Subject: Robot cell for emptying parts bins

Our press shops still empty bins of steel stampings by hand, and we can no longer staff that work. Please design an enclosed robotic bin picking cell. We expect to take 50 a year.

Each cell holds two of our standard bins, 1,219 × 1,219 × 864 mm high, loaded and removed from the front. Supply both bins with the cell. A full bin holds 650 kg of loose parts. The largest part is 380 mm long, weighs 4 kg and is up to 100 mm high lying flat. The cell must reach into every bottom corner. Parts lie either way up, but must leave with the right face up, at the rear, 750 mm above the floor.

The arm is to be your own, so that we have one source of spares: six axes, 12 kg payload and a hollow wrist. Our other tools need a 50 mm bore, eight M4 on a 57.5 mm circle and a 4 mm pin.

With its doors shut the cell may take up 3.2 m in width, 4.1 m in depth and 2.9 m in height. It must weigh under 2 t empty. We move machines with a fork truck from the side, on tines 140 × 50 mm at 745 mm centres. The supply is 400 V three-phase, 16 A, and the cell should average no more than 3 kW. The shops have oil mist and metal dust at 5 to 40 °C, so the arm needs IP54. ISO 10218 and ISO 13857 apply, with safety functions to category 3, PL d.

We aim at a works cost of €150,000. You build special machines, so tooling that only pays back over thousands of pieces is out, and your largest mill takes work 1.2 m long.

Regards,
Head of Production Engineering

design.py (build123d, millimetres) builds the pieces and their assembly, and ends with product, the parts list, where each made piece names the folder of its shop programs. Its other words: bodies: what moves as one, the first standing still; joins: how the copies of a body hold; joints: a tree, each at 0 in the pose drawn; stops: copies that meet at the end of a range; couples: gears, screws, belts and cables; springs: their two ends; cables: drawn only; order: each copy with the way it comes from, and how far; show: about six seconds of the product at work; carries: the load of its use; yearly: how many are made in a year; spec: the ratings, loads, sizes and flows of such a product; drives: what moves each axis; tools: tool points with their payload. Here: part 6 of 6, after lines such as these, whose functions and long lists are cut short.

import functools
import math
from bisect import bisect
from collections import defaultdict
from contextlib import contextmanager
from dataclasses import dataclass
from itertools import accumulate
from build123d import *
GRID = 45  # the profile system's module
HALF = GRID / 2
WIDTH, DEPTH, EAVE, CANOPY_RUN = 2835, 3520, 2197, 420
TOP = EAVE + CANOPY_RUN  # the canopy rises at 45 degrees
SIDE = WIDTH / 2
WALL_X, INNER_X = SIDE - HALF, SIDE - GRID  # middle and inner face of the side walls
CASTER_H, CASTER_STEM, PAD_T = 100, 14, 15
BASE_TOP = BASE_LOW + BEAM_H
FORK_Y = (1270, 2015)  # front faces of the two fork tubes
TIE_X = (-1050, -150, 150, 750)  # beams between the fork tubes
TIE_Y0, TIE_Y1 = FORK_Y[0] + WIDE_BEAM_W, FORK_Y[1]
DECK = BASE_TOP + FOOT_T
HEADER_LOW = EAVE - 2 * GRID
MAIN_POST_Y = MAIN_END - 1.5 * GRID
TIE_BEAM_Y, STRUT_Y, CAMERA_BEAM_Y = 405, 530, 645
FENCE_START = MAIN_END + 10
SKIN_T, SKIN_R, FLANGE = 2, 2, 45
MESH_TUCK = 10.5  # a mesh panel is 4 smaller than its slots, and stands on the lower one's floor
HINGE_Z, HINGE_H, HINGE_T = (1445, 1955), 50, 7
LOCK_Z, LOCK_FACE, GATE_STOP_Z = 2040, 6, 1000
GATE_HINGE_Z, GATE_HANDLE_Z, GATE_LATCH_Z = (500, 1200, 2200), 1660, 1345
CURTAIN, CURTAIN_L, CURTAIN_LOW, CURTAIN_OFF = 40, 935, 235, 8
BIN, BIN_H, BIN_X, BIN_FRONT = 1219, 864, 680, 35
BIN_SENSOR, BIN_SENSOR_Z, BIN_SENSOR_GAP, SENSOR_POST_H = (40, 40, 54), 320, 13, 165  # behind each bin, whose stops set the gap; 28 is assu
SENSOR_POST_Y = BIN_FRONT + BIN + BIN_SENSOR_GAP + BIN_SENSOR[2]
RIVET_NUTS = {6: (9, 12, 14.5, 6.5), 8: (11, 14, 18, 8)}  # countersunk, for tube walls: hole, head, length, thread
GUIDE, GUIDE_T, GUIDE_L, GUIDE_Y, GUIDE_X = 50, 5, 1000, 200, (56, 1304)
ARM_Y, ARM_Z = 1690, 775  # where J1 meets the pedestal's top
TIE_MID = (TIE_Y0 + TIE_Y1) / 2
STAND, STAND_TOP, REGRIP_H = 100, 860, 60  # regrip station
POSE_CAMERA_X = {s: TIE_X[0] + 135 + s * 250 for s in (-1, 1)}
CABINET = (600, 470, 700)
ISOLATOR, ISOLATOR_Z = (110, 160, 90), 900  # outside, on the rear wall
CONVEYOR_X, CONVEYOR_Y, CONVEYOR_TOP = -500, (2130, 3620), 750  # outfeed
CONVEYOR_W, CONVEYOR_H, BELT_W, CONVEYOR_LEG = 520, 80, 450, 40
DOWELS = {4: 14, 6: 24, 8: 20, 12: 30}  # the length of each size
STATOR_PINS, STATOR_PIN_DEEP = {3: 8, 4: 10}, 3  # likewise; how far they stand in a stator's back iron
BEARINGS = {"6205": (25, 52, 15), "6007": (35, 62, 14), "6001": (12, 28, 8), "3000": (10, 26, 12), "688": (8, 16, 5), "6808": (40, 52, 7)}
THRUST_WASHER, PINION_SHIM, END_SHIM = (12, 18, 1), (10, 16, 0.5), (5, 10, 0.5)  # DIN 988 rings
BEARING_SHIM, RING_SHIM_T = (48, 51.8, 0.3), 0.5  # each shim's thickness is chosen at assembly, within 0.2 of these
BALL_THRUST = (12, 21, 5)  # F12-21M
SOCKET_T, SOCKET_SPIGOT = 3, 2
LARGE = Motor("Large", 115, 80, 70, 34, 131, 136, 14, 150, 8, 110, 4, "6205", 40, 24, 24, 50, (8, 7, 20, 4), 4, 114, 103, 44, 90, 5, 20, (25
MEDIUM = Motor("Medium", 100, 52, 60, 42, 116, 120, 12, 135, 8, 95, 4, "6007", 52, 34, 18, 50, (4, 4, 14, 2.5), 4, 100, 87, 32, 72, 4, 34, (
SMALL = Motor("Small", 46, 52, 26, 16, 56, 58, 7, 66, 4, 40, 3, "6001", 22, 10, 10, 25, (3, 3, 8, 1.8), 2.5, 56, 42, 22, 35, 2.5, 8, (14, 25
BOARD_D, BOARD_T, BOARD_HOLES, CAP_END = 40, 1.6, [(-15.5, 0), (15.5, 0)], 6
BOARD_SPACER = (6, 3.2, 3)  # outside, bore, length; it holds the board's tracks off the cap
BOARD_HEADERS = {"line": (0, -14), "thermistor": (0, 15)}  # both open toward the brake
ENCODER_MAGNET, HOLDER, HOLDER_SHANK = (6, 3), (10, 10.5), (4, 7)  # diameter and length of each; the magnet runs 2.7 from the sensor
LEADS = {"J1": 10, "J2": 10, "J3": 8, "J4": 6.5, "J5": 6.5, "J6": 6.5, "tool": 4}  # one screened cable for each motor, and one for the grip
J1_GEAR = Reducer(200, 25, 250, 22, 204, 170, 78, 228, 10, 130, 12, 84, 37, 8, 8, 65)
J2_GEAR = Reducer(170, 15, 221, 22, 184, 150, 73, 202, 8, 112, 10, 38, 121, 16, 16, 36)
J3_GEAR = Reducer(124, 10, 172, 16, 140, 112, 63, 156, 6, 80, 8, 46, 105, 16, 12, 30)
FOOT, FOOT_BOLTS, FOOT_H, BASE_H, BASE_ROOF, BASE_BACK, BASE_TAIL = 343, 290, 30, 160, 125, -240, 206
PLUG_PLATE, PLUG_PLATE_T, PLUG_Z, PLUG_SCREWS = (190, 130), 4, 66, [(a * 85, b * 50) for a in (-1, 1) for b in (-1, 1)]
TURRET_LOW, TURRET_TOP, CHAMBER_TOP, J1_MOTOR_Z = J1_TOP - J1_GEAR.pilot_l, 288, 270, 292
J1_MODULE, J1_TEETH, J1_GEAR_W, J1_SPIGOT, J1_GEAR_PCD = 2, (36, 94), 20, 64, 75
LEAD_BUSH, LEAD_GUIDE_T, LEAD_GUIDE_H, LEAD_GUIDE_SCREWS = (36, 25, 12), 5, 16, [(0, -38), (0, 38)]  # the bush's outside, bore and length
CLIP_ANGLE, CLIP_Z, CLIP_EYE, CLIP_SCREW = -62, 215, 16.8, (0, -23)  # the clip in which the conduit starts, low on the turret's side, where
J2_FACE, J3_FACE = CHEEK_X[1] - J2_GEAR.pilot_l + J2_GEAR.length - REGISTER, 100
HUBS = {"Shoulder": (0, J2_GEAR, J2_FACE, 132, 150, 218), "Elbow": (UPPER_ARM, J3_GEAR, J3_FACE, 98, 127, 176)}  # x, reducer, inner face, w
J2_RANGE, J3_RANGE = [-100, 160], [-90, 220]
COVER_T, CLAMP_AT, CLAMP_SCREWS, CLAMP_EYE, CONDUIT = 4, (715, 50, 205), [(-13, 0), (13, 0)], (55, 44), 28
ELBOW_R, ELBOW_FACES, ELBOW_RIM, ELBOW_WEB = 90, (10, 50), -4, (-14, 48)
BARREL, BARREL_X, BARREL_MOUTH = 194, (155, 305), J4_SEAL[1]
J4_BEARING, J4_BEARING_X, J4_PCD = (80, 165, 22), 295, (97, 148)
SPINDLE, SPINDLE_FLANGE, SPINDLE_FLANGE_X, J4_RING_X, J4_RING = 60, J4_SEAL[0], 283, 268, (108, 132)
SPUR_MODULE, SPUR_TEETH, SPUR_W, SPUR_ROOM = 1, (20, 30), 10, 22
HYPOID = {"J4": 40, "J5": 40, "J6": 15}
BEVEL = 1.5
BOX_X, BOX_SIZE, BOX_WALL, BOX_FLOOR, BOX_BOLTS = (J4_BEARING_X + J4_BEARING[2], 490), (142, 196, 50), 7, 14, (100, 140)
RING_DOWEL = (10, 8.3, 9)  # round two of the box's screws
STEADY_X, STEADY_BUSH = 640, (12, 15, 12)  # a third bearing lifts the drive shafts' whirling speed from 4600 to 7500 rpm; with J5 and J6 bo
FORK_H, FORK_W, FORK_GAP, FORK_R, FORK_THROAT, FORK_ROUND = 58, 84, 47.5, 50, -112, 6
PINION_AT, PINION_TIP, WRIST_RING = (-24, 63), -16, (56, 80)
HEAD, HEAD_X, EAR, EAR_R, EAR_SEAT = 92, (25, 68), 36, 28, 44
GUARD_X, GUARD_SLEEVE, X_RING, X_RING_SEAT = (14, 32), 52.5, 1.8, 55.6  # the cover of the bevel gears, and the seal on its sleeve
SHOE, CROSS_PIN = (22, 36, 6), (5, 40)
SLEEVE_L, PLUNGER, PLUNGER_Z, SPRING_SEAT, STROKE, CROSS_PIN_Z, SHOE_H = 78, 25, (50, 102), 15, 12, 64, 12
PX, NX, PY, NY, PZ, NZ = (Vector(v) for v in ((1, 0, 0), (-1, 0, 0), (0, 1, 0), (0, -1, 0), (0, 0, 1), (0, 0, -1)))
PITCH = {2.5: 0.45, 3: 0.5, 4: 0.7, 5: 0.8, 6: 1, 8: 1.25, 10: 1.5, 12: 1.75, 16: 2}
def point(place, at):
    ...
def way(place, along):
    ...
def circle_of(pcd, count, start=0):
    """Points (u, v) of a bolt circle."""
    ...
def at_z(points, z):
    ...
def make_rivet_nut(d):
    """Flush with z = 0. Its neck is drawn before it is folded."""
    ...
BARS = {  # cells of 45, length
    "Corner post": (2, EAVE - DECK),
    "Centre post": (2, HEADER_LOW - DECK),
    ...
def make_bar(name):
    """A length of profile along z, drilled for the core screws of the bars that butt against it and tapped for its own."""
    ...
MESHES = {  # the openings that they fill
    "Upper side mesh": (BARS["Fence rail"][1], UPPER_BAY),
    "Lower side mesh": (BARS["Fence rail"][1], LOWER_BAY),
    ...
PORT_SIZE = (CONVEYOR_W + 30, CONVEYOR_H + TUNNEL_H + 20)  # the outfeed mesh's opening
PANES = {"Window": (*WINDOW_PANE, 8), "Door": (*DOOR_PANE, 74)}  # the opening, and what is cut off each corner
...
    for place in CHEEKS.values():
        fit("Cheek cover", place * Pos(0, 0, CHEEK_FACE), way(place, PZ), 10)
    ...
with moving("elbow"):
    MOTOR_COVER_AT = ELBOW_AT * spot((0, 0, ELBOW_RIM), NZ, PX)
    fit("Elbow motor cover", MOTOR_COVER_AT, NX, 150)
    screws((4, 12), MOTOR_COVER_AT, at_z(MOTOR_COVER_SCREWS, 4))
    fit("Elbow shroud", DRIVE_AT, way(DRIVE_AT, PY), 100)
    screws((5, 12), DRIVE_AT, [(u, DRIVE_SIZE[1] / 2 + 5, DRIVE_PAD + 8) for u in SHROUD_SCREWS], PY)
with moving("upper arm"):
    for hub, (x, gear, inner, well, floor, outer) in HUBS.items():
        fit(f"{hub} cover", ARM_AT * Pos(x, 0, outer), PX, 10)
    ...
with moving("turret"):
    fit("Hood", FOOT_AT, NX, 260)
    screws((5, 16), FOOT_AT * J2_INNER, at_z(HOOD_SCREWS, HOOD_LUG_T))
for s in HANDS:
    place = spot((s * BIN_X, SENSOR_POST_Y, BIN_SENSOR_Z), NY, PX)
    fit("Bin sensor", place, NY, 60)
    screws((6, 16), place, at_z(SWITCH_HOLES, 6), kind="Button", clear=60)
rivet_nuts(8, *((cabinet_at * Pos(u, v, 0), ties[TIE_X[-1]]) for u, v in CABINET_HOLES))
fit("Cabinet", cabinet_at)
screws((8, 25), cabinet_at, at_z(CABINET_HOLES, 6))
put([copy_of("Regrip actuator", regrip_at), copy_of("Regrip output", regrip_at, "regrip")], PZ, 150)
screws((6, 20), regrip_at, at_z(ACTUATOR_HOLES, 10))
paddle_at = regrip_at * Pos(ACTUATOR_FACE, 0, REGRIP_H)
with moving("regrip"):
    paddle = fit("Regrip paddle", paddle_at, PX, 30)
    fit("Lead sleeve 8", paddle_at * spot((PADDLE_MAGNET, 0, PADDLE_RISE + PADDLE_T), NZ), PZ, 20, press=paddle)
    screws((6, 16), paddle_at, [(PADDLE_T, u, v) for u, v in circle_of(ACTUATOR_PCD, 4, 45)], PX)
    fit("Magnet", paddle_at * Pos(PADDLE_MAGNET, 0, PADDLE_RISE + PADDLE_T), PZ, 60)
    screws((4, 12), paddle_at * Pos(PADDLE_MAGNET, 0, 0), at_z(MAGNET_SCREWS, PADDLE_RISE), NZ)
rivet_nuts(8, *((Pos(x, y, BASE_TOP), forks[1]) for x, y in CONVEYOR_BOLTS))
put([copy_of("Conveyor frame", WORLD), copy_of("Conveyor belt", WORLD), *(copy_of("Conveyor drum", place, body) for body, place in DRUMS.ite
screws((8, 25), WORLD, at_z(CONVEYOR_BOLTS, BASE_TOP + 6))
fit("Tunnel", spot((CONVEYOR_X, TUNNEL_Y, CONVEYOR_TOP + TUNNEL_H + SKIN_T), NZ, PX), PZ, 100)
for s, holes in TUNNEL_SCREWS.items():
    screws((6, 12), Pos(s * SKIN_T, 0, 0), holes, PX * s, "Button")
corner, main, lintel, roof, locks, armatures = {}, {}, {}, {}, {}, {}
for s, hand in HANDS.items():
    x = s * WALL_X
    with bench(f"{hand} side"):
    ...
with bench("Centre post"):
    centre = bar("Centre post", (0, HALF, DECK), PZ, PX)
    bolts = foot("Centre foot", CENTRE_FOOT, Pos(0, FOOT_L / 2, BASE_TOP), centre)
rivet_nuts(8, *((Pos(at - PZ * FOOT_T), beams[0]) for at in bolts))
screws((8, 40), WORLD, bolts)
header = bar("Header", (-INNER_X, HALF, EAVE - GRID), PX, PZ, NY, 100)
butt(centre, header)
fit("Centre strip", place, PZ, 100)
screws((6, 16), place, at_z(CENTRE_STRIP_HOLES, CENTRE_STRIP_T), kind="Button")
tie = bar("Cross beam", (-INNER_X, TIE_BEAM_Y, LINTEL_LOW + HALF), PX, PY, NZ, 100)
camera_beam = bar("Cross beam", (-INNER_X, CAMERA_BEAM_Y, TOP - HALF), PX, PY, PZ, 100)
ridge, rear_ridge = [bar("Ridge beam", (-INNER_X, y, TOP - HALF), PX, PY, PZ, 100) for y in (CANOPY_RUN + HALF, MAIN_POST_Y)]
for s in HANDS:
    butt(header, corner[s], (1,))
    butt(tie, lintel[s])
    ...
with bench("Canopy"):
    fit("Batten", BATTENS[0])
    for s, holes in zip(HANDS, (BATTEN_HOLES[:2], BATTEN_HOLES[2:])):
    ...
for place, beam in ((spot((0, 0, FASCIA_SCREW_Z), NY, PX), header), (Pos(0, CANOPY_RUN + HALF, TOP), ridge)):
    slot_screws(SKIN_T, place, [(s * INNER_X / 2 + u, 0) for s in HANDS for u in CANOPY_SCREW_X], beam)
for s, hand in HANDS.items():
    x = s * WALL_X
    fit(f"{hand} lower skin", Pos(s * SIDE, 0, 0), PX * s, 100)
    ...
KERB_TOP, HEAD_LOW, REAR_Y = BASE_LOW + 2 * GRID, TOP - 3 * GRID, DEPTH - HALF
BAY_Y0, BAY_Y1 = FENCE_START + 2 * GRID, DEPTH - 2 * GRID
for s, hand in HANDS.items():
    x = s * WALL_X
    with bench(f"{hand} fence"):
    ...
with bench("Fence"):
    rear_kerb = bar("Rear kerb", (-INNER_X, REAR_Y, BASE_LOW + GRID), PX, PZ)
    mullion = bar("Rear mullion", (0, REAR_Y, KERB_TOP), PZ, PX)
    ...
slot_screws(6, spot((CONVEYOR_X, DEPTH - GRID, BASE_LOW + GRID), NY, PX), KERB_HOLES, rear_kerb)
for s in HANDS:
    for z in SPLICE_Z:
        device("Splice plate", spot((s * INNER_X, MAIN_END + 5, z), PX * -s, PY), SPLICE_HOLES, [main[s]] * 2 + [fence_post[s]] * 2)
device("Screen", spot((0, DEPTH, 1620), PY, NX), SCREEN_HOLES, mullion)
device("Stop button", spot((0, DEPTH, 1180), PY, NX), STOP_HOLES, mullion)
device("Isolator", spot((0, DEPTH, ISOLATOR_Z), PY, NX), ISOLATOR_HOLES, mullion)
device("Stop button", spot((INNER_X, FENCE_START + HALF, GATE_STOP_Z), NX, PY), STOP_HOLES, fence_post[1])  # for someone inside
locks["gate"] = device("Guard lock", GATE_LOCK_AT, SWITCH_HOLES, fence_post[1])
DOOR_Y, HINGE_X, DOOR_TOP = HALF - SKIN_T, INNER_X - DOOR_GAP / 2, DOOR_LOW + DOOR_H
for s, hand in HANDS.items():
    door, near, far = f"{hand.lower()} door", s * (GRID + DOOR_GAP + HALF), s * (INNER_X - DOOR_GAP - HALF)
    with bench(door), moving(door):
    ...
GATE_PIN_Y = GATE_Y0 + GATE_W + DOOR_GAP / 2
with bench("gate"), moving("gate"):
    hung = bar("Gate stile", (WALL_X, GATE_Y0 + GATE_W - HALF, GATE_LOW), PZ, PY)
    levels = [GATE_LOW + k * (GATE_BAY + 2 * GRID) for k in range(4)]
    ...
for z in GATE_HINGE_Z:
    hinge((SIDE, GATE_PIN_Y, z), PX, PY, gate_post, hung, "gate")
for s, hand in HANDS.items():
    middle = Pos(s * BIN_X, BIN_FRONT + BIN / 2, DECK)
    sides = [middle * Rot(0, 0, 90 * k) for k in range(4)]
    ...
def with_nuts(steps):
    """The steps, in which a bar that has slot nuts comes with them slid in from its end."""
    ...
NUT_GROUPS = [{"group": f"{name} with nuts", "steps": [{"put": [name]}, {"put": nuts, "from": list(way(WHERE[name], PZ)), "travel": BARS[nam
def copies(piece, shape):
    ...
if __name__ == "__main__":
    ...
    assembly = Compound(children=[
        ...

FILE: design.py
        *copies("Gate rail", make_bar("Gate rail")),  # Gate rail
        *copies("Gate mid rail", make_bar("Gate mid rail")),  # Gate mid rail
        *copies("Gate mesh", make_mesh("Gate mesh")),  # Gate mesh
        *copies("Gate latch", make_gate_latch()),  # Gate latch
        *copies("Gate armature", make_armature(LOCK_FACE)),  # Gate armature
        *copies("Bin post", make_bin_post()),  # Bin post
        *copies("Bin bar", make_bin_bar()),  # Bin bar
        *copies("Bin floor", make_bin_floor()),  # Bin floor
        *copies("Rivet nut M6", make_rivet_nut(6)),  # Rivet nut M6
        *copies("Bin panel", make_bin_panel()),  # Bin panel
    ])


def made(material, finish, *names, **more):
    return {n: {"folder": n.lower().replace(" ", "_"), "material": material, "finish": finish, **more} for n in names}


def bought(name, finish, material, grams, threads=(), male=None, **more):
    """`threads`: its tapped holes as (d, mouths, direction, depth); `male`: a thread on its z axis as (d, pitch, from, to)."""
    tapped = [{"male": False, "d": d, "pitch": PITCH[d], "from": list(Vector(at)), "to": list(Vector(at) + along * depth)} for d, points, along, depth in threads for at in points]
    tapped += [{"male": True, "d": male[0], "pitch": male[1], "from": [0, 0, male[2]], "to": [0, 0, male[3]]}] if male else []
    return {"bought": name, "finish": finish, "material": material, "grams": grams, **({"threads": tapped} if tapped else {}), **more}


def coupling_thread(c, male):
    """The thread of a motor's socket, or that of its plug's nut."""
    ends = ([c.mouth, 0, c.rise], [c.mouth - c.engaged - 2, 0, c.rise]) if male else ([0, 0, 0], [0, 0, c.engaged])
    return {"threads": [{"male": male, "d": c.thread, "pitch": 1, "from": ends[0], "to": ends[1]}]}


STEEL, BLACK, SILVER, YELLOW = "mild steel S235", "#1c1c1b paint", "#a9acab paint", "#d8ae0c paint"
STANDARDS = {"Cap": "ISO4762", "Button": "ISO7380", "Sunk": "ISO10642", "Set": "ISO4026"}
DOOR_BARS = ("Door stile", "Door rail")
HINGE = "profile hinge 45 x 45, die-cast zinc"
ACTUATOR = "servo rotary actuator 48 V 200 W, 24 N m, with brake and encoder"
BEVEL_SET = "hollow bevel reducer gear set 1.5:1, ring 70, lapped pair"
CONVEYOR = "belt conveyor 450 x 1490 on two stands, drum motor 24 V 60 W"
J4_BEARING_NAME = "crossed roller bearing with bolt holes, sealed on both sides, 80 x 165 x 22"
# Rated N m (up to the speed at which that is the rated power), W, peak N m, top rpm, brake N m, grams. Peak torque and top speed are for the tenths of a second of a move.
MOTOR_DATA = {LARGE: (12, 2500, 32, 4500, 28, (3400, 1250, 1900, 190)), MEDIUM: (5.5, 1200, 15, 5000, 14, (1650, 400, 830, 150)), SMALL: (0.8, 350, 1.8, 6000, 1.3, (370, 90, 150, 12))}
MOTORS = tuple(MOTOR_DATA)
REDUCERS = [("J1", J1_GEAR, 19500), ("J2", J2_GEAR, 13000), ("J3", J3_GEAR, 6200)]
RATINGS = {"J1": (980, 2450, 210), "J2": (1225, 3060, 210), "J3": (490, 1200, 265), "J4": (33, 66, 420), "J5": (33, 66, 450), "J6": (16, 32, 720)}  # rated and peak N m, degrees a second
pieces = {
    **made(STEEL, BLACK, "Front fork tube", "Rear fork tube", "Tie beam", "Cabinet beam", "Side beam", "Centre beam", "Side cap", "Centre cap", "Caster pad", "Fence pad", "Bin rail", "Bin guide", "Bin stop", "Sensor post", "Toe plate", "Strip post",
           "Pedestal pad", "Column foot", "Column", "Arm table", "Stand", "Stand plate", "Regrip paddle", "Bin post", "Bin bar", "Bin floor"),
    **made(STEEL, "#454746 paint", "Bin panel"),
    **made("aluminium 6063-T6", "#8b8f8f aluminium", *(n for n in BARS if n not in DOOR_BARS)),
    **made("aluminium 6063-T6", "#5c6162 aluminium", *DOOR_BARS),
    **made("aluminium 6061-T6", "aluminium", "Left corner foot", "Right corner foot", "Centre foot", "Main foot", "Splice plate", "Tee plate", "Batten", "Gusset", "Gate latch"),
    **made("aluminium 6061-T6", BLACK, "Door latch"),
    **made("aluminium 5052-H32", SILVER, "Left lower skin", "Right lower skin", "Left upper skin", "Right upper skin", "Canopy", "Curtain bracket", "Tunnel", "Centre strip", "Side strip", "Door strip"),
    **made("PC", "clear", "Window pane", "Door pane"),
    **{n: bought(f"welded wire mesh 25 x 25 x 3 with edge trim, {w + 2 * MESH_TUCK:g} x {h + 2 * MESH_TUCK:g}" + ", with a trimmed opening {} x {}".format(*PORT_SIZE) * (n == "Outfeed mesh"), BLACK, "mild steel", round(w * h * 0.0044)) for n, (w, h) in MESHES.items()},
    **{n: {"bought": f"{STANDARDS[n.split()[0]]} {n.split()[2]}", "finish": "blackened steel"} for n in PLACES if " screw M" in n},
    "Slot nut": bought("T-slot nut for profile, slot 8, M6, with spring ball, steel", "zinc steel", "mild steel", 14, [(6, [(0, 0, 1.2)], NZ, 7.6)]),
    **{f"Rivet nut M{d}": bought(f"blind rivet nut M{d}, countersunk head, steel", "zinc steel", "mild steel", 0.6 * d, [(d, [(0, 0, thread - length)], NZ, thread)]) for d, (hole, head, length, thread) in RIVET_NUTS.items()},
    **{f"{kind} {edge} trim": bought(f"rubber U-section for a 6 mm pane in slot 8, {trim_length(kind, side)} long", "black rubber", "rubber EPDM", round(0.045 * trim_length(kind, side))) for kind in PANES for side, edge in enumerate(("rail", "stile"))},
    "Caster": bought("levelling caster, M12 stem, 750 kg", "black plastic", "aluminium", 1400, male=(12, 1.75, 0, CASTER_STEM)),
    "Hinge frame leaf": bought(HINGE, "zinc", "zinc", 110),
    "Hinge door leaf": bought(HINGE, "zinc", "zinc", 100),
    "Handle": bought("bridge handle, 120 centres", "black plastic", "PA6-GF30", 70),
    "Light curtain": bought("safety light curtain stick, type 4, 900 mm, 24 V 5 W", "#a39a08 paint", "aluminium", 1700, [(6, [(0, 0, 0)], PZ, 12), (6, [(0, 0, CURTAIN_L)], NZ, 12)]),
    "Guard lock": bought("electromagnetic guard lock, 500 N, coded, two channels, with escape release, 24 V 6 W", "black plastic", "PA6-GF30", 520),
    **{n: bought(f"coded armature for a guard lock, {thick} thick", "zinc steel", "mild steel", 30 * thick) for n, thick in (("Door armature", LOCK_FACE + SKIN_T), ("Gate armature", LOCK_FACE))},
    "Bin sensor": bought("inductive sensor 40 x 40 on a mounting plate, range 35 mm, 24 V 0.5 W", "black plastic", "PBT-GF30", 160),
    "Stereo head": bought("stereo camera head, two monochrome sensors, PoE 48 V 10 W", "black paint", "aluminium", 1500),
    "Pose camera": bought("machine vision camera with lens, PoE 48 V 4 W", "black paint", "aluminium", 300),
    "Lamp": bought("LED bar lamp 800 mm, 24 V 40 W", "white plastic", "aluminium", 1100),
    "Screen": bought("operator touch screen 9 inch, 24 V 12 W", "dark grey plastic", "ABS", 1200),
    "Stop button": bought("boxed mushroom stop button on a mounting plate, two NC contacts, 24 V", "red plastic", "ABS", 160),
    "Cabinet": bought("control cabinet 400 V 16 A: fuses, contactors, six-axis amplifier, safety controller, 24 V and 48 V supplies, vision computer", "light grey paint", "mild steel", 95000),
    "Isolator": bought("enclosed main switch, three poles, lockable, 400 V 25 A", "light grey plastic", "PC V0", 650),
    "Conveyor frame": bought(CONVEYOR, "aluminium", "aluminium", 19000, [(6, holes, PX * -s, 15) for s, holes in TUNNEL_SCREWS.items()]),
    "Conveyor drum": bought(CONVEYOR, "steel", "steel", 4000),
    "Conveyor belt": bought(CONVEYOR, "black rubber", "rubber NBR", 3200),
    "Earth lug": bought("earth ring lug M8 for 10 mm2, with toothed lock washer", "copper", "copper", 6),
    "Regrip actuator": bought(ACTUATOR, "black paint", "aluminium", 3600),
    "Regrip output": bought(ACTUATOR, "steel", "steel", 450, [(6, [(ACTUATOR_FACE, u, REGRIP_H + v) for u, v in circle_of(ACTUATOR_PCD, 4, 45)], NX, 14)]),
    "Magnet": bought("electropermanent magnet 60 mm, 24 V pulse 3 A, 400 N", "zinc steel", "steel", 850, [(4, at_z(MAGNET_SCREWS, 0), PZ, 10), (5, at_z(SHOE_SCREWS, MAGNET_H), NZ, 10)]),
    **made("cast iron", YELLOW, "Arm base", "Turret", "Upper arm"),
    **made("aluminium A356", YELLOW, "Elbow", "Motor box", "Forearm"),
    **made("aluminium 6061-T6", YELLOW, "Wrist fork", "Wrist head", "Motor plate", "Fork plate", "Drive housing", "Drive plate", "Retainer", *(f"{m.name} motor {part}" for m in MOTORS for part in ("housing", "shield", "cap"))),
    **made("aluminium 5052-H32", YELLOW, "Cheek cover", "Hatch cover", "Shoulder cover", "Elbow cover"),
    **made(STEEL, YELLOW, "Plug plate", "J2 stop plate", "J3 stop plate"),
    **made("PA12", YELLOW, "Hood", "Elbow shroud", "Elbow motor cover", "Harness clamp"),
    **made("PA12", "white plastic", "Lead guide"),
    **made("brass C360", "brass", "Magnet holder"),
    **made("acetal (POM)", "white plastic", *MOUTHS),
    **made("stainless steel 304", "stainless steel", "Elbow tube", "Ring shim", "Seal shim"),
    **made("case-hardening steel 16MnCr5", "steel", "Turret pinion", "Centre gear", "Spur pinion", "Spur wheel"),
    **made("steel C45", "steel", "Drive shaft", "Coupling", "Keeper", "Pinion end washer", "Idler end washer", "Drive trunnion", "Idler trunnion", "Cable tube", *(f"{m.name} motor shaft" for m in MOTORS)),
    **made("steel C45", "blackened steel", "Spindle", "Tool flange"),
    **made("aluminium 6061-T6", "aluminium", "Gripper sleeve", "Steady", "Gear guard"),
    **made("aluminium 6063-T6", "aluminium", "Guide tube"),

    **made("stainless steel 303", "stainless steel", "Plunger"),
    **made(STEEL, "zinc steel", "Pole shoe"),
    **made("spring steel", "steel", "Gripper spring"),
    **made("FR4", "green", "Encoder board"),
    **{f"{m.name} {part}": bought(name, finish, "steel", grams) for m, (torque, watts, peak, rpm, holds, masses) in MOTOR_DATA.items() for part, name, finish, grams in zip(
        ("stator", "rotor", "brake", "brake disc"), [f"frameless servo motor {m.stator} x {m.stack}, 400 V {watts} W, {torque} N m, {peak} N m peak, to {rpm} rpm, with a thermistor in its winding and a pin hole in its back iron"] * 2 + [f"spring-applied brake {m.brake}, 24 V, {holds} N m"] * 2, ("copper", "steel", "black paint", "steel"), masses)},
    **{f"{axis} reducer {part}": bought(f"cycloidal reducer {r.flange}, {r.ratio}:1, {RATINGS[axis][0]} N m", finish, "steel", round(grams * share), threads) for axis, r, grams in REDUCERS for part, finish, share, threads in (
        ("case", YELLOW, 0.45, ()), ("output", "steel", 0.52, [(r.hub_screw, at_z(r.hub_holes, r.length), NZ, 2.2 * r.hub_screw)]), ("input", "steel", 0.03, [(5, at_z(circle_of(J1_GEAR_PCD, 6), -8), PZ, 14)] * (axis == "J1")))},
    **{f"{axis} hypoid {part}": bought(f"hypoid reducer gear set {ratio}:1, ring {(J4_RING if axis == 'J4' else WRIST_RING)[1]}, lapped pair", "steel", "steel", grams, **more)
       for axis, ratio in HYPOID.items() for part, grams, more in zip(("ring", "pinion"), (830, 70) if axis == "J4" else (270, 155), ({}, {"male": (10, 0.75, *((J4_SHANK if axis == "J4" else WRIST_SHANK) + z for z in PINION_THREAD))}))},
    "Bevel pinion": bought(BEVEL_SET, "steel", "steel", 130, [(4, [(0, 0, IDLER_END)], NZ, 9)]),
    "Bevel ring": bought(BEVEL_SET, "steel", "steel", 280),
    **{f"Bearing {size} {side} ring": {"bought": f"BEARING {size}"} for size in BEARINGS for side in ("inner", "outer")},
    **{f"Bearing {size} {side} ring": bought("{} {}-2RS, {} x {} x {}".format(kind, size, *BEARINGS[size]), "steel", "steel", grams)
       for kind, size, grams in (("ball bearing", "6007", 76), ("ball bearing", "6808", 16), ("double-row angular contact bearing", "3000", 14)) for side in ("inner", "outer")},
    **{f"Needle bearing {part}": bought("drawn cup needle bearing HK1210, 12 x 16 x 10", "bright steel", material, grams)
       for part, material, grams in (("cup", "case-hardened sheet steel", 2.53), ("needles", "bearing steel 100Cr6 needles in a steel cage", 2.07))},
    **{f"{m.name} wave washer": bought("wave spring washer for bearing {}, {} x {} x {}, {} N".format(m.bearing, *m.wave[:3], 40 if m is SMALL else 100), "steel", "spring steel", 0.4 if m is SMALL else 3, flexible=True) for m in MOTORS},
    **{n: bought("shim ring {} x {} x {}, steel, DIN 988".format(*size), "steel", "steel", round(0.0062 * (size[1] ** 2 - size[0] ** 2) * size[2], 1)) for n, size in (("Pinion shim", PINION_SHIM), ("Thrust washer", THRUST_WASHER), ("End shim", END_SHIM))},
    "Bearing shim": bought("precision shim ring {} x {} x {}, steel".format(*BEARING_SHIM), "steel", "steel", 0.7),
    **{f"Thrust bearing {side} washer": bought("thrust ball bearing F12-21M, {} x {} x {}".format(*BALL_THRUST), "steel", "steel", grams) for side, grams in (("shaft", 3.5), ("housing", 2.5))},
    "X-ring": bought(f"X-ring 52 x {X_RING}, for a turning shaft", "black rubber", "rubber NBR", 0.6),
    "Grease nipple": bought("grease nipple DIN 71412 A M6", "zinc steel", "steel", 3, male=(6, 1, 0, -5.5)),
    **{f"Grease plug M{d}": bought(f"hexagon socket sealing plug M{d} x {d}, pre-coated", "zinc steel", "steel", d / 4, male=(d, PITCH[d], 0, -d)) for d in (6, 8)},
    **{f"Dowel {d}": bought(f"hardened dowel pin {d} m6 x {length}, steel, ISO 8734", "steel", "steel", round(0.0062 * d * d * length, 1)) for d, length in DOWELS.items()},
    **{n: bought(f"hardened dowel pin {d} m6 x {length}, steel, ISO 8734", "steel", "steel", round(0.0062 * d * d * length, 1)) for n, (d, length) in (("Cross pin", CROSS_PIN), *((f"Stator pin {size[0]}", size) for size in STATOR_PINS.items()))},
    "Board spacer": bought("aluminium round spacer M3 x 3, plain, outside 6", "aluminium", "aluminium", 0.16),
    "Lead bush": bought("slit cable clamping bush {} x {} x {}".format(*LEAD_BUSH), "black rubber", "rubber NBR", 7),
    "Ring dowel": bought("dowel sleeve {} x {} x {} for an M8 screw, steel".format(*RING_DOWEL), "steel", "steel", 1.7),
    "Steady bush": bought("oil-filled sintered bronze bush {} x {} x {}".format(*STEADY_BUSH), "bronze", "sintered bronze", 5),
    "Lock nut": {"bought": "ISO4035 M10x0.75"},
    "Nut M4": {"bought": "ISO4032 M4"},
    **{f"Lead sleeve {hole}": bought(f"silicone cable sleeve {hole} x {bore} x {length}", "black rubber", "silicone", 0.3) for hole, (bore, length) in LEAD_SLEEVES.items()},
    "Hole plug": bought("blanking plug 6 x 4, aluminium, for bonding in", YELLOW, "aluminium", 0.3),
    "Conduit clip": bought("conduit clip 28 with a long tab, lined with rubber, for M6", "zinc steel", "mild steel", 20),
    "J4 bearing inner ring": bought(J4_BEARING_NAME, "steel", "steel", 1100, [(5, at_z(J4_HOLES, 0), PZ, J4_BEARING[2])]),
    "J4 bearing outer ring": bought(J4_BEARING_NAME, "steel", "steel", 1500),
    **{f"J6 bearing {side} ring": bought("slim crossed roller bearing 60 x 76 x 8", "steel", "steel", 45) for side in ("inner", "outer")},
    **{n: bought("shaft seal DIN 3760 {} x {} x {}".format(*size), "black rubber", "rubber NBR", round(size[1] / 3)) for n, size in SEALS.items()},
    **{n: bought("parallel key DIN 6885 A {} x {} x {}".format(*size), "steel", "steel", round(math.prod(size[:3]) * 0.0075, 1)) for n, size in KEYS.items()},
    "Encoder magnet": bought("encoder magnet {} x {}, SmCo, magnetised across its diameter".format(*ENCODER_MAGNET), "nickel", "samarium cobalt", 0.7),
    "Code ring": bought(f"magnetic code ring {CODE_RING} x {MEDIUM.tail} x 5, absolute", "black plastic", "steel", 35),
    "Ring reader": bought("two-channel multi-turn read head for absolute code ring, category 3 PL d, with thermistor input, RS-485, 5 V 0.6 W; its turn counters sleep on the battery at 40 uA", "black plastic", "PA6-GF30", 8),
    **{f"{name} {part}": {**bought(f"{kind} M{c.thread}, keyed, 4 power contacts 630 V {c.amps} A and 8 signal contacts", "zinc", "zinc", grams), **coupling_thread(c, part == "socket")}
       for (c, name), masses in zip(CONNECTORS.items(), ((90, 110), (25, 25))) for part, kind, grams in zip(("socket", "plug"), ("angled hybrid flange socket", "hybrid plug with cable gland"), masses)},
    "Tool socket": bought("keyed socket M8 with its plug, 3 poles, for bonding in, 60 V 4 A", "black plastic", "PA6-GF30", 12),
    **{n: bought("modular heavy-duty connector set, size 10 B: flange socket and side-entry hood with M25 gland and two locking levers, power contacts 690 V 40 A, signal contacts 10 A", "grey paint", "aluminium", grams)
       for n, grams in (("Base socket", 160), ("Base plug", 260))},
    "Battery box": bought("encoder back-up battery box with 3 C cells, 4.5 V, and a 0.5 A fuse", "black plastic", "ABS", 280),
    "Buffer": bought("steel stop pin in a polyurethane sleeve, 22 x 30, M12 stud", YELLOW, "steel", 70, male=(12, 1.75, 0, -13)),
    "Trunnion dowel": bought("hardened dowel pin 4 m6 x 40, steel, ISO 8734", "steel", "steel", 4),
    "Flange pin": {"bought": "ISO2338 4x10"},
}

DOOR_SWING = 160
SPUR = SPUR_TEETH[1] / SPUR_TEETH[0]


def turning(name, on, moves, place, along=PZ, span=None):
    return {"name": name, "type": "hinge", "on": on, "moves": moves, "at": list(place.position), "axis": [round(c, 9) for c in way(place, along)], **({"range": span} if span else {})}


# J1 to J6 have the arm's own ranges; J1's 370 degrees leave no room for a fixed stop. In the cell, the safety controller's zones keep the arm off bins, walls and roof (ISO 10218-1, category 3, PL d):
# every encoder has two channels, each with its own sensor, supply and turn count, and if they differ, or the angle slips from the motor's field, the contactors drop and the brakes close.
joints = [
    turning("J1", "cell", "turret", FOOT_AT * Pos(0, 0, BASE_H), PZ, [-185, 185]),
    turning("J2", "turret", "upper arm", ARM_AT * Pos(0, 0, J2_FACE), NZ, J2_RANGE),
    turning("J3", "upper arm", "elbow", ELBOW_AT * Pos(0, 0, J3_FACE), PZ, J3_RANGE),
    turning("J4", "elbow", "forearm", ROLL_AT * Pos(0, 0, J4_BEARING_X), PZ, [-200, 200]),
    turning("J5", "forearm", "wrist", WRIST_AT, PZ, [-180, 180]),
    turning("J6", "wrist", "flange", NOSE_AT * Pos(0, 0, HEAD_X[1]), PZ, [-450, 450]),
    turning("J1 input", "turret", "J1 input", CENTRE_GEAR_AT),
    turning("J6 bevel", "wrist", "J6 bevel", CHEEKS["J6"] * Pos(0, 0, EAR_SEAT)),
    *[turning(f"{axis} rotor", UNITS[axis]["body"], f"{axis} rotor", UNITS[axis]["place"]) for axis in RATINGS],
    *[turning(f"{axis} pinion", UNITS[axis]["body"], f"{axis} pinion", UNITS[f"{axis} pinion"]["place"]) for axis in HYPOID],
    {"name": "plunger", "type": "slide", "on": "flange", "moves": "plunger", "at": list(point(TOOL_AT, (0, 0, CROSS_PIN_Z))), "axis": [0, -1, 0], "range": [0, STROKE]},
    {"name": "regrip", "type": "hinge", "on": "cell", "moves": "regrip", "at": list(paddle_at.position), "axis": [1, 0, 0], "range": [-180, 180]},
    *[turning(name, "cell", name, place * Pos(0, 0, DRUM_L / 2)) for name, place in DRUMS.items()],
    # Open, doors and gate swing by hand; shut, their locks' magnets hold them
    *[{"name": f"{hand.lower()} door", "type": "hinge", "on": "cell", "moves": f"{hand.lower()} door", "at": [s * HINGE_X, -SKIN_T - HINGE_T, HINGE_Z[0]], "axis": [0, 0, s], "range": [0, DOOR_SWING], "holds_by": "hand"} for s, hand in HANDS.items()],
    {"name": "gate", "type": "hinge", "on": "cell", "moves": "gate", "at": [SIDE + HINGE_T, GATE_PIN_Y, GATE_HINGE_Z[0]], "axis": [0, 0, 1], "range": [0, DOOR_SWING], "holds_by": "hand"},
]
couples = [  # J5's turn also turns the J6 bevels, which the controller makes up for; that share is left out here
    {"follows": "J1 input", "drive": "J1", "ratio": -J1_GEAR.ratio, "between": ["J1 reducer input-1", "J1 reducer output-1"], "unit": True},
    {"follows": "J1 rotor", "drive": "J1 input", "ratio": -J1_TEETH[1] / J1_TEETH[0], "between": [UNITS["J1"]["nose"], "Centre gear-1"]},
    *[{"follows": f"{axis} rotor", "drive": axis, "ratio": r.ratio, "between": [UNITS[axis]["nose"], f"{axis} reducer output-1"], "unit": True} for axis, r, grams in REDUCERS[1:]],
    {"follows": "J6 bevel", "drive": "J6", "ratio": -BEVEL, "between": ["Bevel pinion-1", "Bevel ring-1"], "unit": True},
    *[{"follows": f"{axis} pinion", "drive": "J6 bevel" if axis == "J6" else axis, "ratio": ratio, "between": [f"{axis} hypoid pinion-1", f"{axis} hypoid ring-1"], "unit": True} for axis, ratio in HYPOID.items()],
    *[{"follows": f"{axis} rotor", "drive": f"{axis} pinion", "ratio": -SPUR, "between": [UNITS[axis]["nose"], UNITS[f"{axis} pinion"]["wheel"]]} for axis in HYPOID],
    {"follows": "conveyor idler", "drive": "conveyor", "between": ["Conveyor drum-2", "Conveyor drum-1"], "belt": "Conveyor belt-1"},
]
drives = [
    *[{"joint": axis, "by": UNITS[axis]["by"], "rated": rated, "peak": peak, "speed": speed, "brake": True, **({"with": "J5"} if axis == "J6" else {})} for axis, (rated, peak, speed) in RATINGS.items()],
    {"joint": "regrip", "by": ["Regrip actuator-1", "Regrip output-1"], "rated": 24, "peak": 54, "speed": 360, "brake": True},
    {"joint": "conveyor", "by": ["Conveyor frame-1", "Conveyor drum-1"], "rated": 6, "peak": 12, "speed": 390},
]


def via(body, place, *stations):
    """Points of a cable on one body: each is (point, direction) in the place's coordinates."""
    return [[body, [round(c, 2) for c in point(place, at)], [round(c, 4) for c in way(place, Vector(along).normalized())]] for at, along in stations]


def beside(lane, stations):
    """The run of one lead of a bundle: `lane` is its place off the first station, and is carried round the bends."""
    run, last = [], Vector(stations[0][2])
    for body, at, along in stations:
        if last.cross(Vector(along)).length > 1e-3:
            lane = lane.rotate(Axis((0, 0, 0), last.cross(Vector(along))), last.get_angle(Vector(along)))
        run.append([body, [round(c, 2) for c in Vector(at) + lane], along])
        last = Vector(along)
    return run


def plugged(axis):
    """Into the gland of a motor's plug."""
    unit = UNITS[axis]
    return via(unit["body"], unit["plug"], ((0, 0, unit["motor"].socket.plug_l), NZ))


def cable(d, *stretches, finish="black rubber"):
    return {"d": d, "finish": finish, "through": [station for stretch in stretches for station in stretch]}


def tied(d, *turns):
    """Points of a fixed cable: straight runs between these corners, with bends of 3.5 diameters. None keeps the last corner's value."""
    points = [Vector(*p) for p in accumulate(turns, lambda last, p: [own if given is None else given for given, own in zip(p, last)])]
    runs = [(b - a).normalized() for a, b in zip(points, points[1:])]
    bends = [station for p, a, b in zip(points[1:], runs, runs[1:]) for station in ((p - a * 3.5 * d, a), (p + b * 3.5 * d, b))]
    return via("cell", WORLD, (points[0], runs[0]), *bends, (points[-1], runs[-1]))


def fixed_cable(d, *turns):
    """Tied along the beams and profiles; the ties are left off."""
    return cable(d, tied(d, *turns))


def motor_leads(axis):
    """Inside a motor's cap: from the socket to the stator, the brake and the encoder, and from the winding's thermistor to the encoder."""
    m, inside = UNITS[axis]["motor"], functools.partial(via, UNITS[axis]["body"], UNITS[axis]["place"])
    socket, bore, winding = (point(socket_place(m), (0, 0, -SOCKET_SPIGOT)), way(socket_place(m), NZ)), LEAD_SLEEVES[m.lead_hole][0], m.wall + 3 + m.stack
    down = lambda x: [((x, m.lead_y, z), NZ) for z in (m.tail_end - bore, winding)]
    if m.bore:
        to_line, from_thermistor = ([((s * 36, 8, m.board - 5), NY), ((s * 17, READER_HOLES[0][1], m.board - 4), PX * -s)] for s in (-1, 1))
        from_thermistor = [(at, -along) for at, along in from_thermistor[::-1]]
    else:
        line, thermistor = ((u, -v, m.board - BOARD_SPACER[2] - BOARD_T - 1) for u, v in BOARD_HEADERS.values())
        to_line, from_thermistor = [(line, PZ)], [(thermistor, NZ), ((12, 0, m.tail_end + 4), PY)]
    return [cable(bore - 0.6, inside(socket, *down(-0.3))), cable(1, inside(socket, ((0, 0.4 * m.brake, m.tail_end - 8), NY)), finish="red plastic"),
            cable(1, inside(socket, *to_line), finish="grey plastic"), cable(0.6, inside(*from_thermistor, *down(bore / 2 - 0.3)), finish="white plastic")]


# Where each lead lies in the J1 tube and in the J3 tube.
J1_LANES = {"J1": (-5.5, -5), "J2": (-5.5, 5), "J3": (3, 8), "J4": (2.5, -8), "J5": (9, -1.5), "J6": (2, -1.5), "tool": (5.5, 2.5)}
J3_LANES = {"J3": (-3.5, 4), "J4": (5, -3), "J5": (-2, -5.5), "J6": (4.5, 4), "tool": (-7.5, -1)}
GUIDE_TOP = TURRET_TOP + LEAD_GUIDE_H


def up_the_base(lead):
    """From the back of a base socket through the J1 tube and the bush over it."""
    x, y = J1_LANES[lead]
    start = (SOCKET_AT[x > 0] + x, BASE_BACK + 10, PLUG_Z - y)
    return via("cell", FOOT_AT, (start, PY), ((x, -62, 63 - y), PY), ((x, y, BASE_ROOF), PZ)) + via("turret", FOOT_AT, ((x, y, TURRET_TOP), PZ), ((x, y, GUIDE_TOP), PZ))


def to_the_conduit(lead):
    x, y = J1_LANES[lead]
    return up_the_base(lead)[:-1] + beside(Vector(x - 3, y), via("turret", FOOT_AT, ((3, 0, GUIDE_TOP), PZ), ((-3, -30, 336), (-0.15, -1, 0)), ((0, -100, 332), (0.2, -1, -0.15)), ((16, -158, 262), NZ), CONDUIT_START))


def through_j3(lead, *beyond):
    """From the conduit's end through the standing tube in the J3 motor, and on with the bundle."""
    tube = via("upper arm", ELBOW_AT, ((0, 0, HUBS["Elbow"][5] - 10), NZ), ((0, 0, J3_FACE), NZ)) + via("elbow", ELBOW_AT, ((0, 0, ELBOW_TUBE_Z[0]), NZ))
    return beside(way(ELBOW_AT, J3_LANES[lead]), sum(beyond, tube))


def overhead(lane, d, top, *end):
    """From the cabinet's top up the right main post."""
    side, back = 7 * (lane // 2), 7 * (lane % 2)
    start = (TIE_X[-1] + 250, TIE_MID + 200 - 12 * lane, BASE_TOP + CABINET[2])
    return fixed_cable(d, start, (None, None, start[2] + 60), (INNER_X - 4 - side, MAIN_POST_Y - 30 - back, None), (None, None, top - back), *end)


def to_device(x, y):
    """From beside a roof beam into the end of a camera or lamp."""
    return (x + 120, None, None), (x + 60, y, TOP - GRID - 20), (x, None, None)


def along_the_base(lane, d, *end):
    """From the cabinet's front, behind the bins."""
    return fixed_cable(d, (TIE_X[-1] + 200 - 40 * lane, TIE_MID - CABINET[1] / 2, BASE_TOP + 40), (None, TIE_Y0 - 30 - 12 * lane, BASE_TOP + 8), *end)


# Supply rails, all from the cabinet (400 V three-phase, 16 A, through the isolator on the rear wall and its own fuses; the stop buttons, guard locks and curtains drop its contactors):
#   560 V servo bus, 40 A peak (22 kW), which the controller holds to 9 kW: six amplifiers feed the 400 V motors through the base sockets (40 A contacts); the left one serves J1 and J2. Currents are rms.
#     J1 and J2: 1.35 N m/A, 9 A rated, 24 A peak, 345 V at J2's 4235 rpm; 1.5 mm2 cores, M23 plugs for 630 V 30 A.
#     J3: 1.25 N m/A, 4.4 A rated, 12 A peak, 350 V at 4640 rpm; 0.75 mm2. J4 to J6: 0.9 N m/A, 2 A peak; 0.25 mm2. M15 plugs for 630 V 14 A.
#     Each lead has three phases and earth, and in a screen of their own two cores for the brake and five for the encoder.
#   24 V, 20 A: six brakes (an output each, in the motors' cables), both magnets (3 A pulses), conveyor, lamps, curtains, guard locks, bin sensors, screen and stop buttons.
#   5 V, 2 A: six encoders, with RS-485 to the amplifiers and the safety controller, in the motors' cables; when it is off, their turn counters sleep on the fused 4.5 V battery box, which feeds both base sockets.
#     Each encoder also reads its winding's thermistor; at 130 C the amplifier stops the arm.
#   Earth: from the cabinet to the stud on the pedestal, and in each motor's cable.
#   48 V, 10 A: the regrip actuator with its brake and encoder, and the four cameras over Ethernet.
ROOF_RUN, CURTAIN_LEAD_Z, REAR_RUN = TOP - GRID - 4, 330, DEPTH - GRID - 4
CABINET_LEFT, CABINET_RIGHT, CABINET_BACK = TIE_X[-1] - CABINET[0] / 2, TIE_X[-1] + CABINET[0] / 2, TIE_MID + CABINET[1] / 2
CONDUIT_START = (point(CLIP_FACE, (12, 0, CLIP_EYE)), way(CLIP_FACE, NX))
OUT_OF_THE_COVER = via("elbow", ELBOW_AT, ((26, 0, -161), PX), ((70, 0, ELBOW_RIM - HARNESS_OUT), PX))
INTO_THE_FOREARM = (via("elbow", DRIVE_AT, ((*SHROUD_INLET, SHROUD_Z[1]), NZ), ((160, 60, 50), (0.1, -0.5, -1))) + via("elbow", ROLL_AT, ((0, -35, 100), (0, 1, 0.3)), ((0, 0, BARREL_X[0]), PZ))
                    + via("forearm", ROLL_AT, ((0, 0, BOX_X[0] + 10), PZ)))
cables = [
    *[cable(18, via("cell", WORLD, ((CABINET_LEFT, TIE_MID - 150 - 30 * k, 560 + 30 * k), NX), ((u + 130, ARM_Y - 270, 600 + 40 * k), (-1, -0.3, 0.3))), via("cell", place, (BASE_PLUG_GLAND, PY))) for k, (u, place) in enumerate(zip(SOCKET_AT, BASE_PLUGS))],
    *[cable(3, via("cell", BATTERY_AT, ((2 - 4 * k, 0, 0), NZ), ((2 - 4 * k, 0, -16), NZ)), via("cell", place, ((0, 24, -14), PZ))) for k, place in enumerate(BASE_PLUGS)],
    cable(LEADS["J1"], up_the_base("J1"), via("turret", FOOT_AT, ((-16, -6, 345), (-0.3, 0, 1)), ((-33, -7, 474), PZ)), plugged("J1")),
    cable(LEADS["J2"], up_the_base("J2"), via("turret", FOOT_AT, ((-50, 7, 350), NX), ((-156, 7, 356), NX)), plugged("J2")),
    *[cable(LEADS[lead], to_the_conduit(lead), finish=YELLOW) for lead in J3_LANES],
    cable(CONDUIT, via("turret", FOOT_AT, CONDUIT_START, ((150, -88, 219), (1, 0.55, 0.12)), ((245, -5, 272), (0.5, 1, 0.6))),
          via("upper arm", FOOT_AT, ((264, 25, 385), (0, -0.35, 1)), ((268, -30, 525), (0, -0.25, 1)), ((271, -75, 775), PZ), ((267, -70, 925), (-0.05, 0.1, 1))),
          via("upper arm", ARM_AT * Pos(*CLAMP_AT), ((-14, *CLAMP_EYE), PX), ((14, *CLAMP_EYE), PX)), via("upper arm", ELBOW_AT, ((-45, -12, 238), (1, 0.5, -0.5)), ((0, 0, HUBS["Elbow"][5] - 10), NZ)), finish=YELLOW),
    cable(LEADS["J3"], through_j3("J3"), via("elbow", ELBOW_AT, ((-4, 29, -161), PY), ((-29, 54, -157), (-1, 0, 0.1)), ((-55, 28, -152), NY), ((-55, 19, -152), NY)), plugged("J3")),
    cable(LEADS["J4"], through_j3("J4", OUT_OF_THE_COVER), plugged("J4"), finish=YELLOW),
    *[cable(LEADS[axis], through_j3(axis, OUT_OF_THE_COVER, INTO_THE_FOREARM), via("forearm", ROLL_AT, ((-42, s * 15, 395), PZ), ((-42, s * 15, 432), PZ), ((-21, s * 15, 453), PX)), plugged(axis), finish=YELLOW) for axis, s in WRIST_SIDES.items()],
    cable(LEADS["tool"], through_j3("tool", OUT_OF_THE_COVER, INTO_THE_FOREARM), via("forearm", ROLL_AT, ((0, 0, BOX_X[0] + 45), PZ)), via("forearm", WRIST_AT, ((FORK_THROAT, 0, 0), PX)), via("wrist", WRIST_AT, ((14, 0, 0), PX)),
          via("flange", TOOL_AT, ((0, 0, TOOL_SOCKET_Z[0]), PZ)), finish=YELLOW),
    cable(3, via("flange", TOOL_AT, ((0, 0, TOOL_SOCKET_Z[1]), PZ), ((0, -4.5, 28), PZ)), via("plunger", TOOL_AT, ((0, 4.8, CROSS_PIN_Z - 8), PZ), ((0, 4.8, CROSS_PIN_Z + 8), PZ), ((0, 0, PLUNGER_Z[1]), PZ))),
    *[lead for axis in RATINGS for lead in motor_leads(axis)],
    *[overhead(k, 6, ROOF_RUN, *to_device(POSE_CAMERA_X[s] + 22, MAIN_POST_Y)) for k, s in enumerate(HANDS)],
    *[overhead(2 + k, 6, ROOF_RUN, (None, CAMERA_BEAM_Y + GRID + 4, None), *to_device(s * BIN_X + 185, CAMERA_BEAM_Y + HALF)) for k, s in enumerate(HANDS)],
    *[overhead(4 + k, 6, ROOF_RUN, (None, CAMERA_BEAM_Y - GRID - 4, None), *to_device(s * BIN_X + 400, CAMERA_BEAM_Y - HALF)) for k, s in enumerate(HANDS)],
    *[overhead(6 + k, 5, HEADER_LOW + 35, (None, GRID + 4, None), (s * HALF + 60, None, None), (s * HALF, GRID + 22, None), (None, None, LOCK_Z + 34)) for k, s in enumerate(HANDS)],
    *[along_the_base(k, 4, (s * run, None, None), (None, GUIDE_Y - 10, None), (s * (x + dx), 120, CURTAIN_LEAD_Z), (None, -CURTAIN_Y, None), (s * x, None, None))
      for k, (s, run, x, dx) in enumerate((s, *lead) for s in (1, -1) for lead in ((WALL_X - 36, WALL_X - CURTAIN / 2, -16), (40, HALF + CURTAIN / 2, 16)))],
    *[along_the_base(5 + k, 4, (s * (BIN_X - 60), None, None), (None, SENSOR_POST_Y - 27, None), (None, None, BIN_SENSOR_Z), (s * (BIN_X - BIN_SENSOR[0] / 2), None, None)) for k, s in enumerate(HANDS)],
    along_the_base(4, 9, (TIE_X[0], None, None), (None, TIE_MID - STAND / 2 - 6, None), (None, None, STAND_TOP - 160),
                   (TIE_X[0] - 160, None, None), (None, TIE_MID, STAND_TOP - 60), (None, None, STAND_TOP + REGRIP_H), (TIE_X[0] - 90, None, None)),
    cable(4, tied(4, (CABINET_LEFT, CABINET_BACK - 50, BASE_TOP + 40), (CABINET_LEFT - 40, None, None), (None, FORK_Y[1] + 30, BASE_TOP + 4), (TIE_X[0], None, None), (None, TIE_MID + STAND / 2 + 3, None), (None, None, STAND_TOP - 200), (TIE_X[0] + 120, None, None)),
          via("cell", paddle_at, ((200, 0, -60), PZ), ((150, 0, 0), NX)), via("regrip", paddle_at, ((PADDLE_MAGNET + 30, 0, 0), NX), ((PADDLE_MAGNET, 0, PADDLE_RISE - 12), PZ), ((PADDLE_MAGNET, 0, PADDLE_RISE + PADDLE_T), PZ))),
    fixed_cable(6, (CABINET_LEFT, CABINET_BACK - 20, BASE_TOP + 40), (CABINET_LEFT - 60, None, None), (None, FORK_Y[1] + 50, BASE_TOP + 4), (CONVEYOR_X + CONVEYOR_W / 2 + 40, None, None),
                (None, CONVEYOR_Y[0] + CONVEYOR_H / 2, None), (None, None, CONVEYOR_TOP - CONVEYOR_H / 2), (CONVEYOR_X + CONVEYOR_W / 2, None, None)),
    *[fixed_cable(5, (CABINET_RIGHT, CABINET_BACK - 50, z), (INNER_X - 60, None, None), (INNER_X - 4, MAIN_POST_Y - GRID, None), (None, FENCE_START + y, None), (None, None, end - 130), (INNER_X - 28, None, end - 85), (None, None, end - 34))
      for z, y, end in ((790, 1.5 * GRID, GATE_LATCH_Z), (800, HALF, GATE_STOP_Z))],
    *[fixed_cable(5, (CABINET_RIGHT, CABINET_BACK - 20, DECK + 30 + 7 * k), (INNER_X - 4, None, None), (None, FENCE_START + GRID, None), (None, BAY_Y0 + 30, KERB_TOP - 30 + 7 * k), (None, REAR_RUN, None),
                  (GRID + 7 * k, None, None), (None, None, z), (x, None, None), (None, DEPTH + 22, None), (w / 2, None, None)) for k, (x, z, w) in enumerate(((120, 1612, 130), (145, 1181, 68)))],
    cable(6, via("cell", WORLD, ((CABINET_LEFT, ARM_Y, DECK + 60), NX)), via("cell", earth_at, ((24, 0, 4), NX)), finish="green-yellow plastic"),
    fixed_cable(16, (TIE_X[-1] - 220, TIE_MID, BASE_TOP), (None, None, 8), (None, DEPTH + 45, None), (25, None, None), (None, None, ISOLATOR_Z - ISOLATOR[1] / 2)),
    fixed_cable(16, (-25, DEPTH + 45, ISOLATOR_Z - ISOLATOR[1] / 2), (None, None, 8), (-200, None, None)),  # the mains lead
]
FOLDED = {"J2": -25, "J3": -50, "J4": 0, "J5": -65}
show = [
    {"move": FOLDED, "seconds": 0.6},
    {"move": {"J1": 147, "J6": 90}, "seconds": 0.9},
    {"move": {"J1": 143, "J2": 23, "J3": -36, "J4": 29, "J5": -42}, "seconds": 0.6},
    {"move": {"plunger": STROKE}, "seconds": 0.2},
    {"move": {**FOLDED, "plunger": 0}, "seconds": 0.6},
    {"move": {"J1": 86.7, "J6": -90}, "seconds": 0.5},
    {"move": {"J2": -22.1, "J3": -62.7, "J5": -49.4}, "seconds": 0.4},
    {"move": FOLDED, "seconds": 0.3},
    {"move": {"regrip": 90}, "seconds": 0.4},
    {"move": {"J1": 33.7, "J6": 180, "regrip": 0}, "seconds": 0.7},
    {"move": {"J2": -7.4, "J3": -63, "J5": -34.4}, "seconds": 0.4},
    {"move": FOLDED, "seconds": 0.3},
    {"move": {"J1": 0, "J2": 0, "J3": 0, "J5": 0, "J6": 0, "conveyor": 240}, "seconds": 0.7},
]

product = {
    "name": "Enclosed two-bin picking cell with a six-axis arm",
    "yearly": 50,
    "pieces": pieces,
    "bodies": {"cell": [], **{name: members for name, members in BODIES.items() if name != "cell"}},
    "joins": JOINS,
    "joints": joints,
    "couples": couples,
    "stops": [{"joint": "plunger", "at": at, "between": ["Cross pin-1", "Gripper sleeve-1"]} for at in (0, STROKE)]
    + [{"joint": joint, "at": 0, "between": [armatures[k], locks[k]]} for joint, k in (("left door", "Left"), ("right door", "Right"), ("gate", "gate"))],
    "springs": [{"copy": "Gripper spring-1", "from": ["flange", list(point(TOOL_AT, (0, 0, SPRING_SEAT)))], "to": ["plunger", list(point(TOOL_AT, (0, 0, PLUNGER_Z[0])))]}],
    "drives": drives,
    "tools": [{"on": "Tool flange-1", "at": list(TOOL_AT.position), "payload_kg": 12}],
    "carries": [{"on": [f"Bin floor-{k}"], "newtons": 6400} for k in (1, 2)],  # 650 kg of parts in each bin
    "cables": cables,
    "order": NUT_GROUPS + with_nuts(ORDER),
    "show": show,
    "spec": {"grams": 1730000, "volts": 400, "watts": 3000},  # the mass is an estimate: 250 kg of arm, the rest frame, bins and cabinet
}
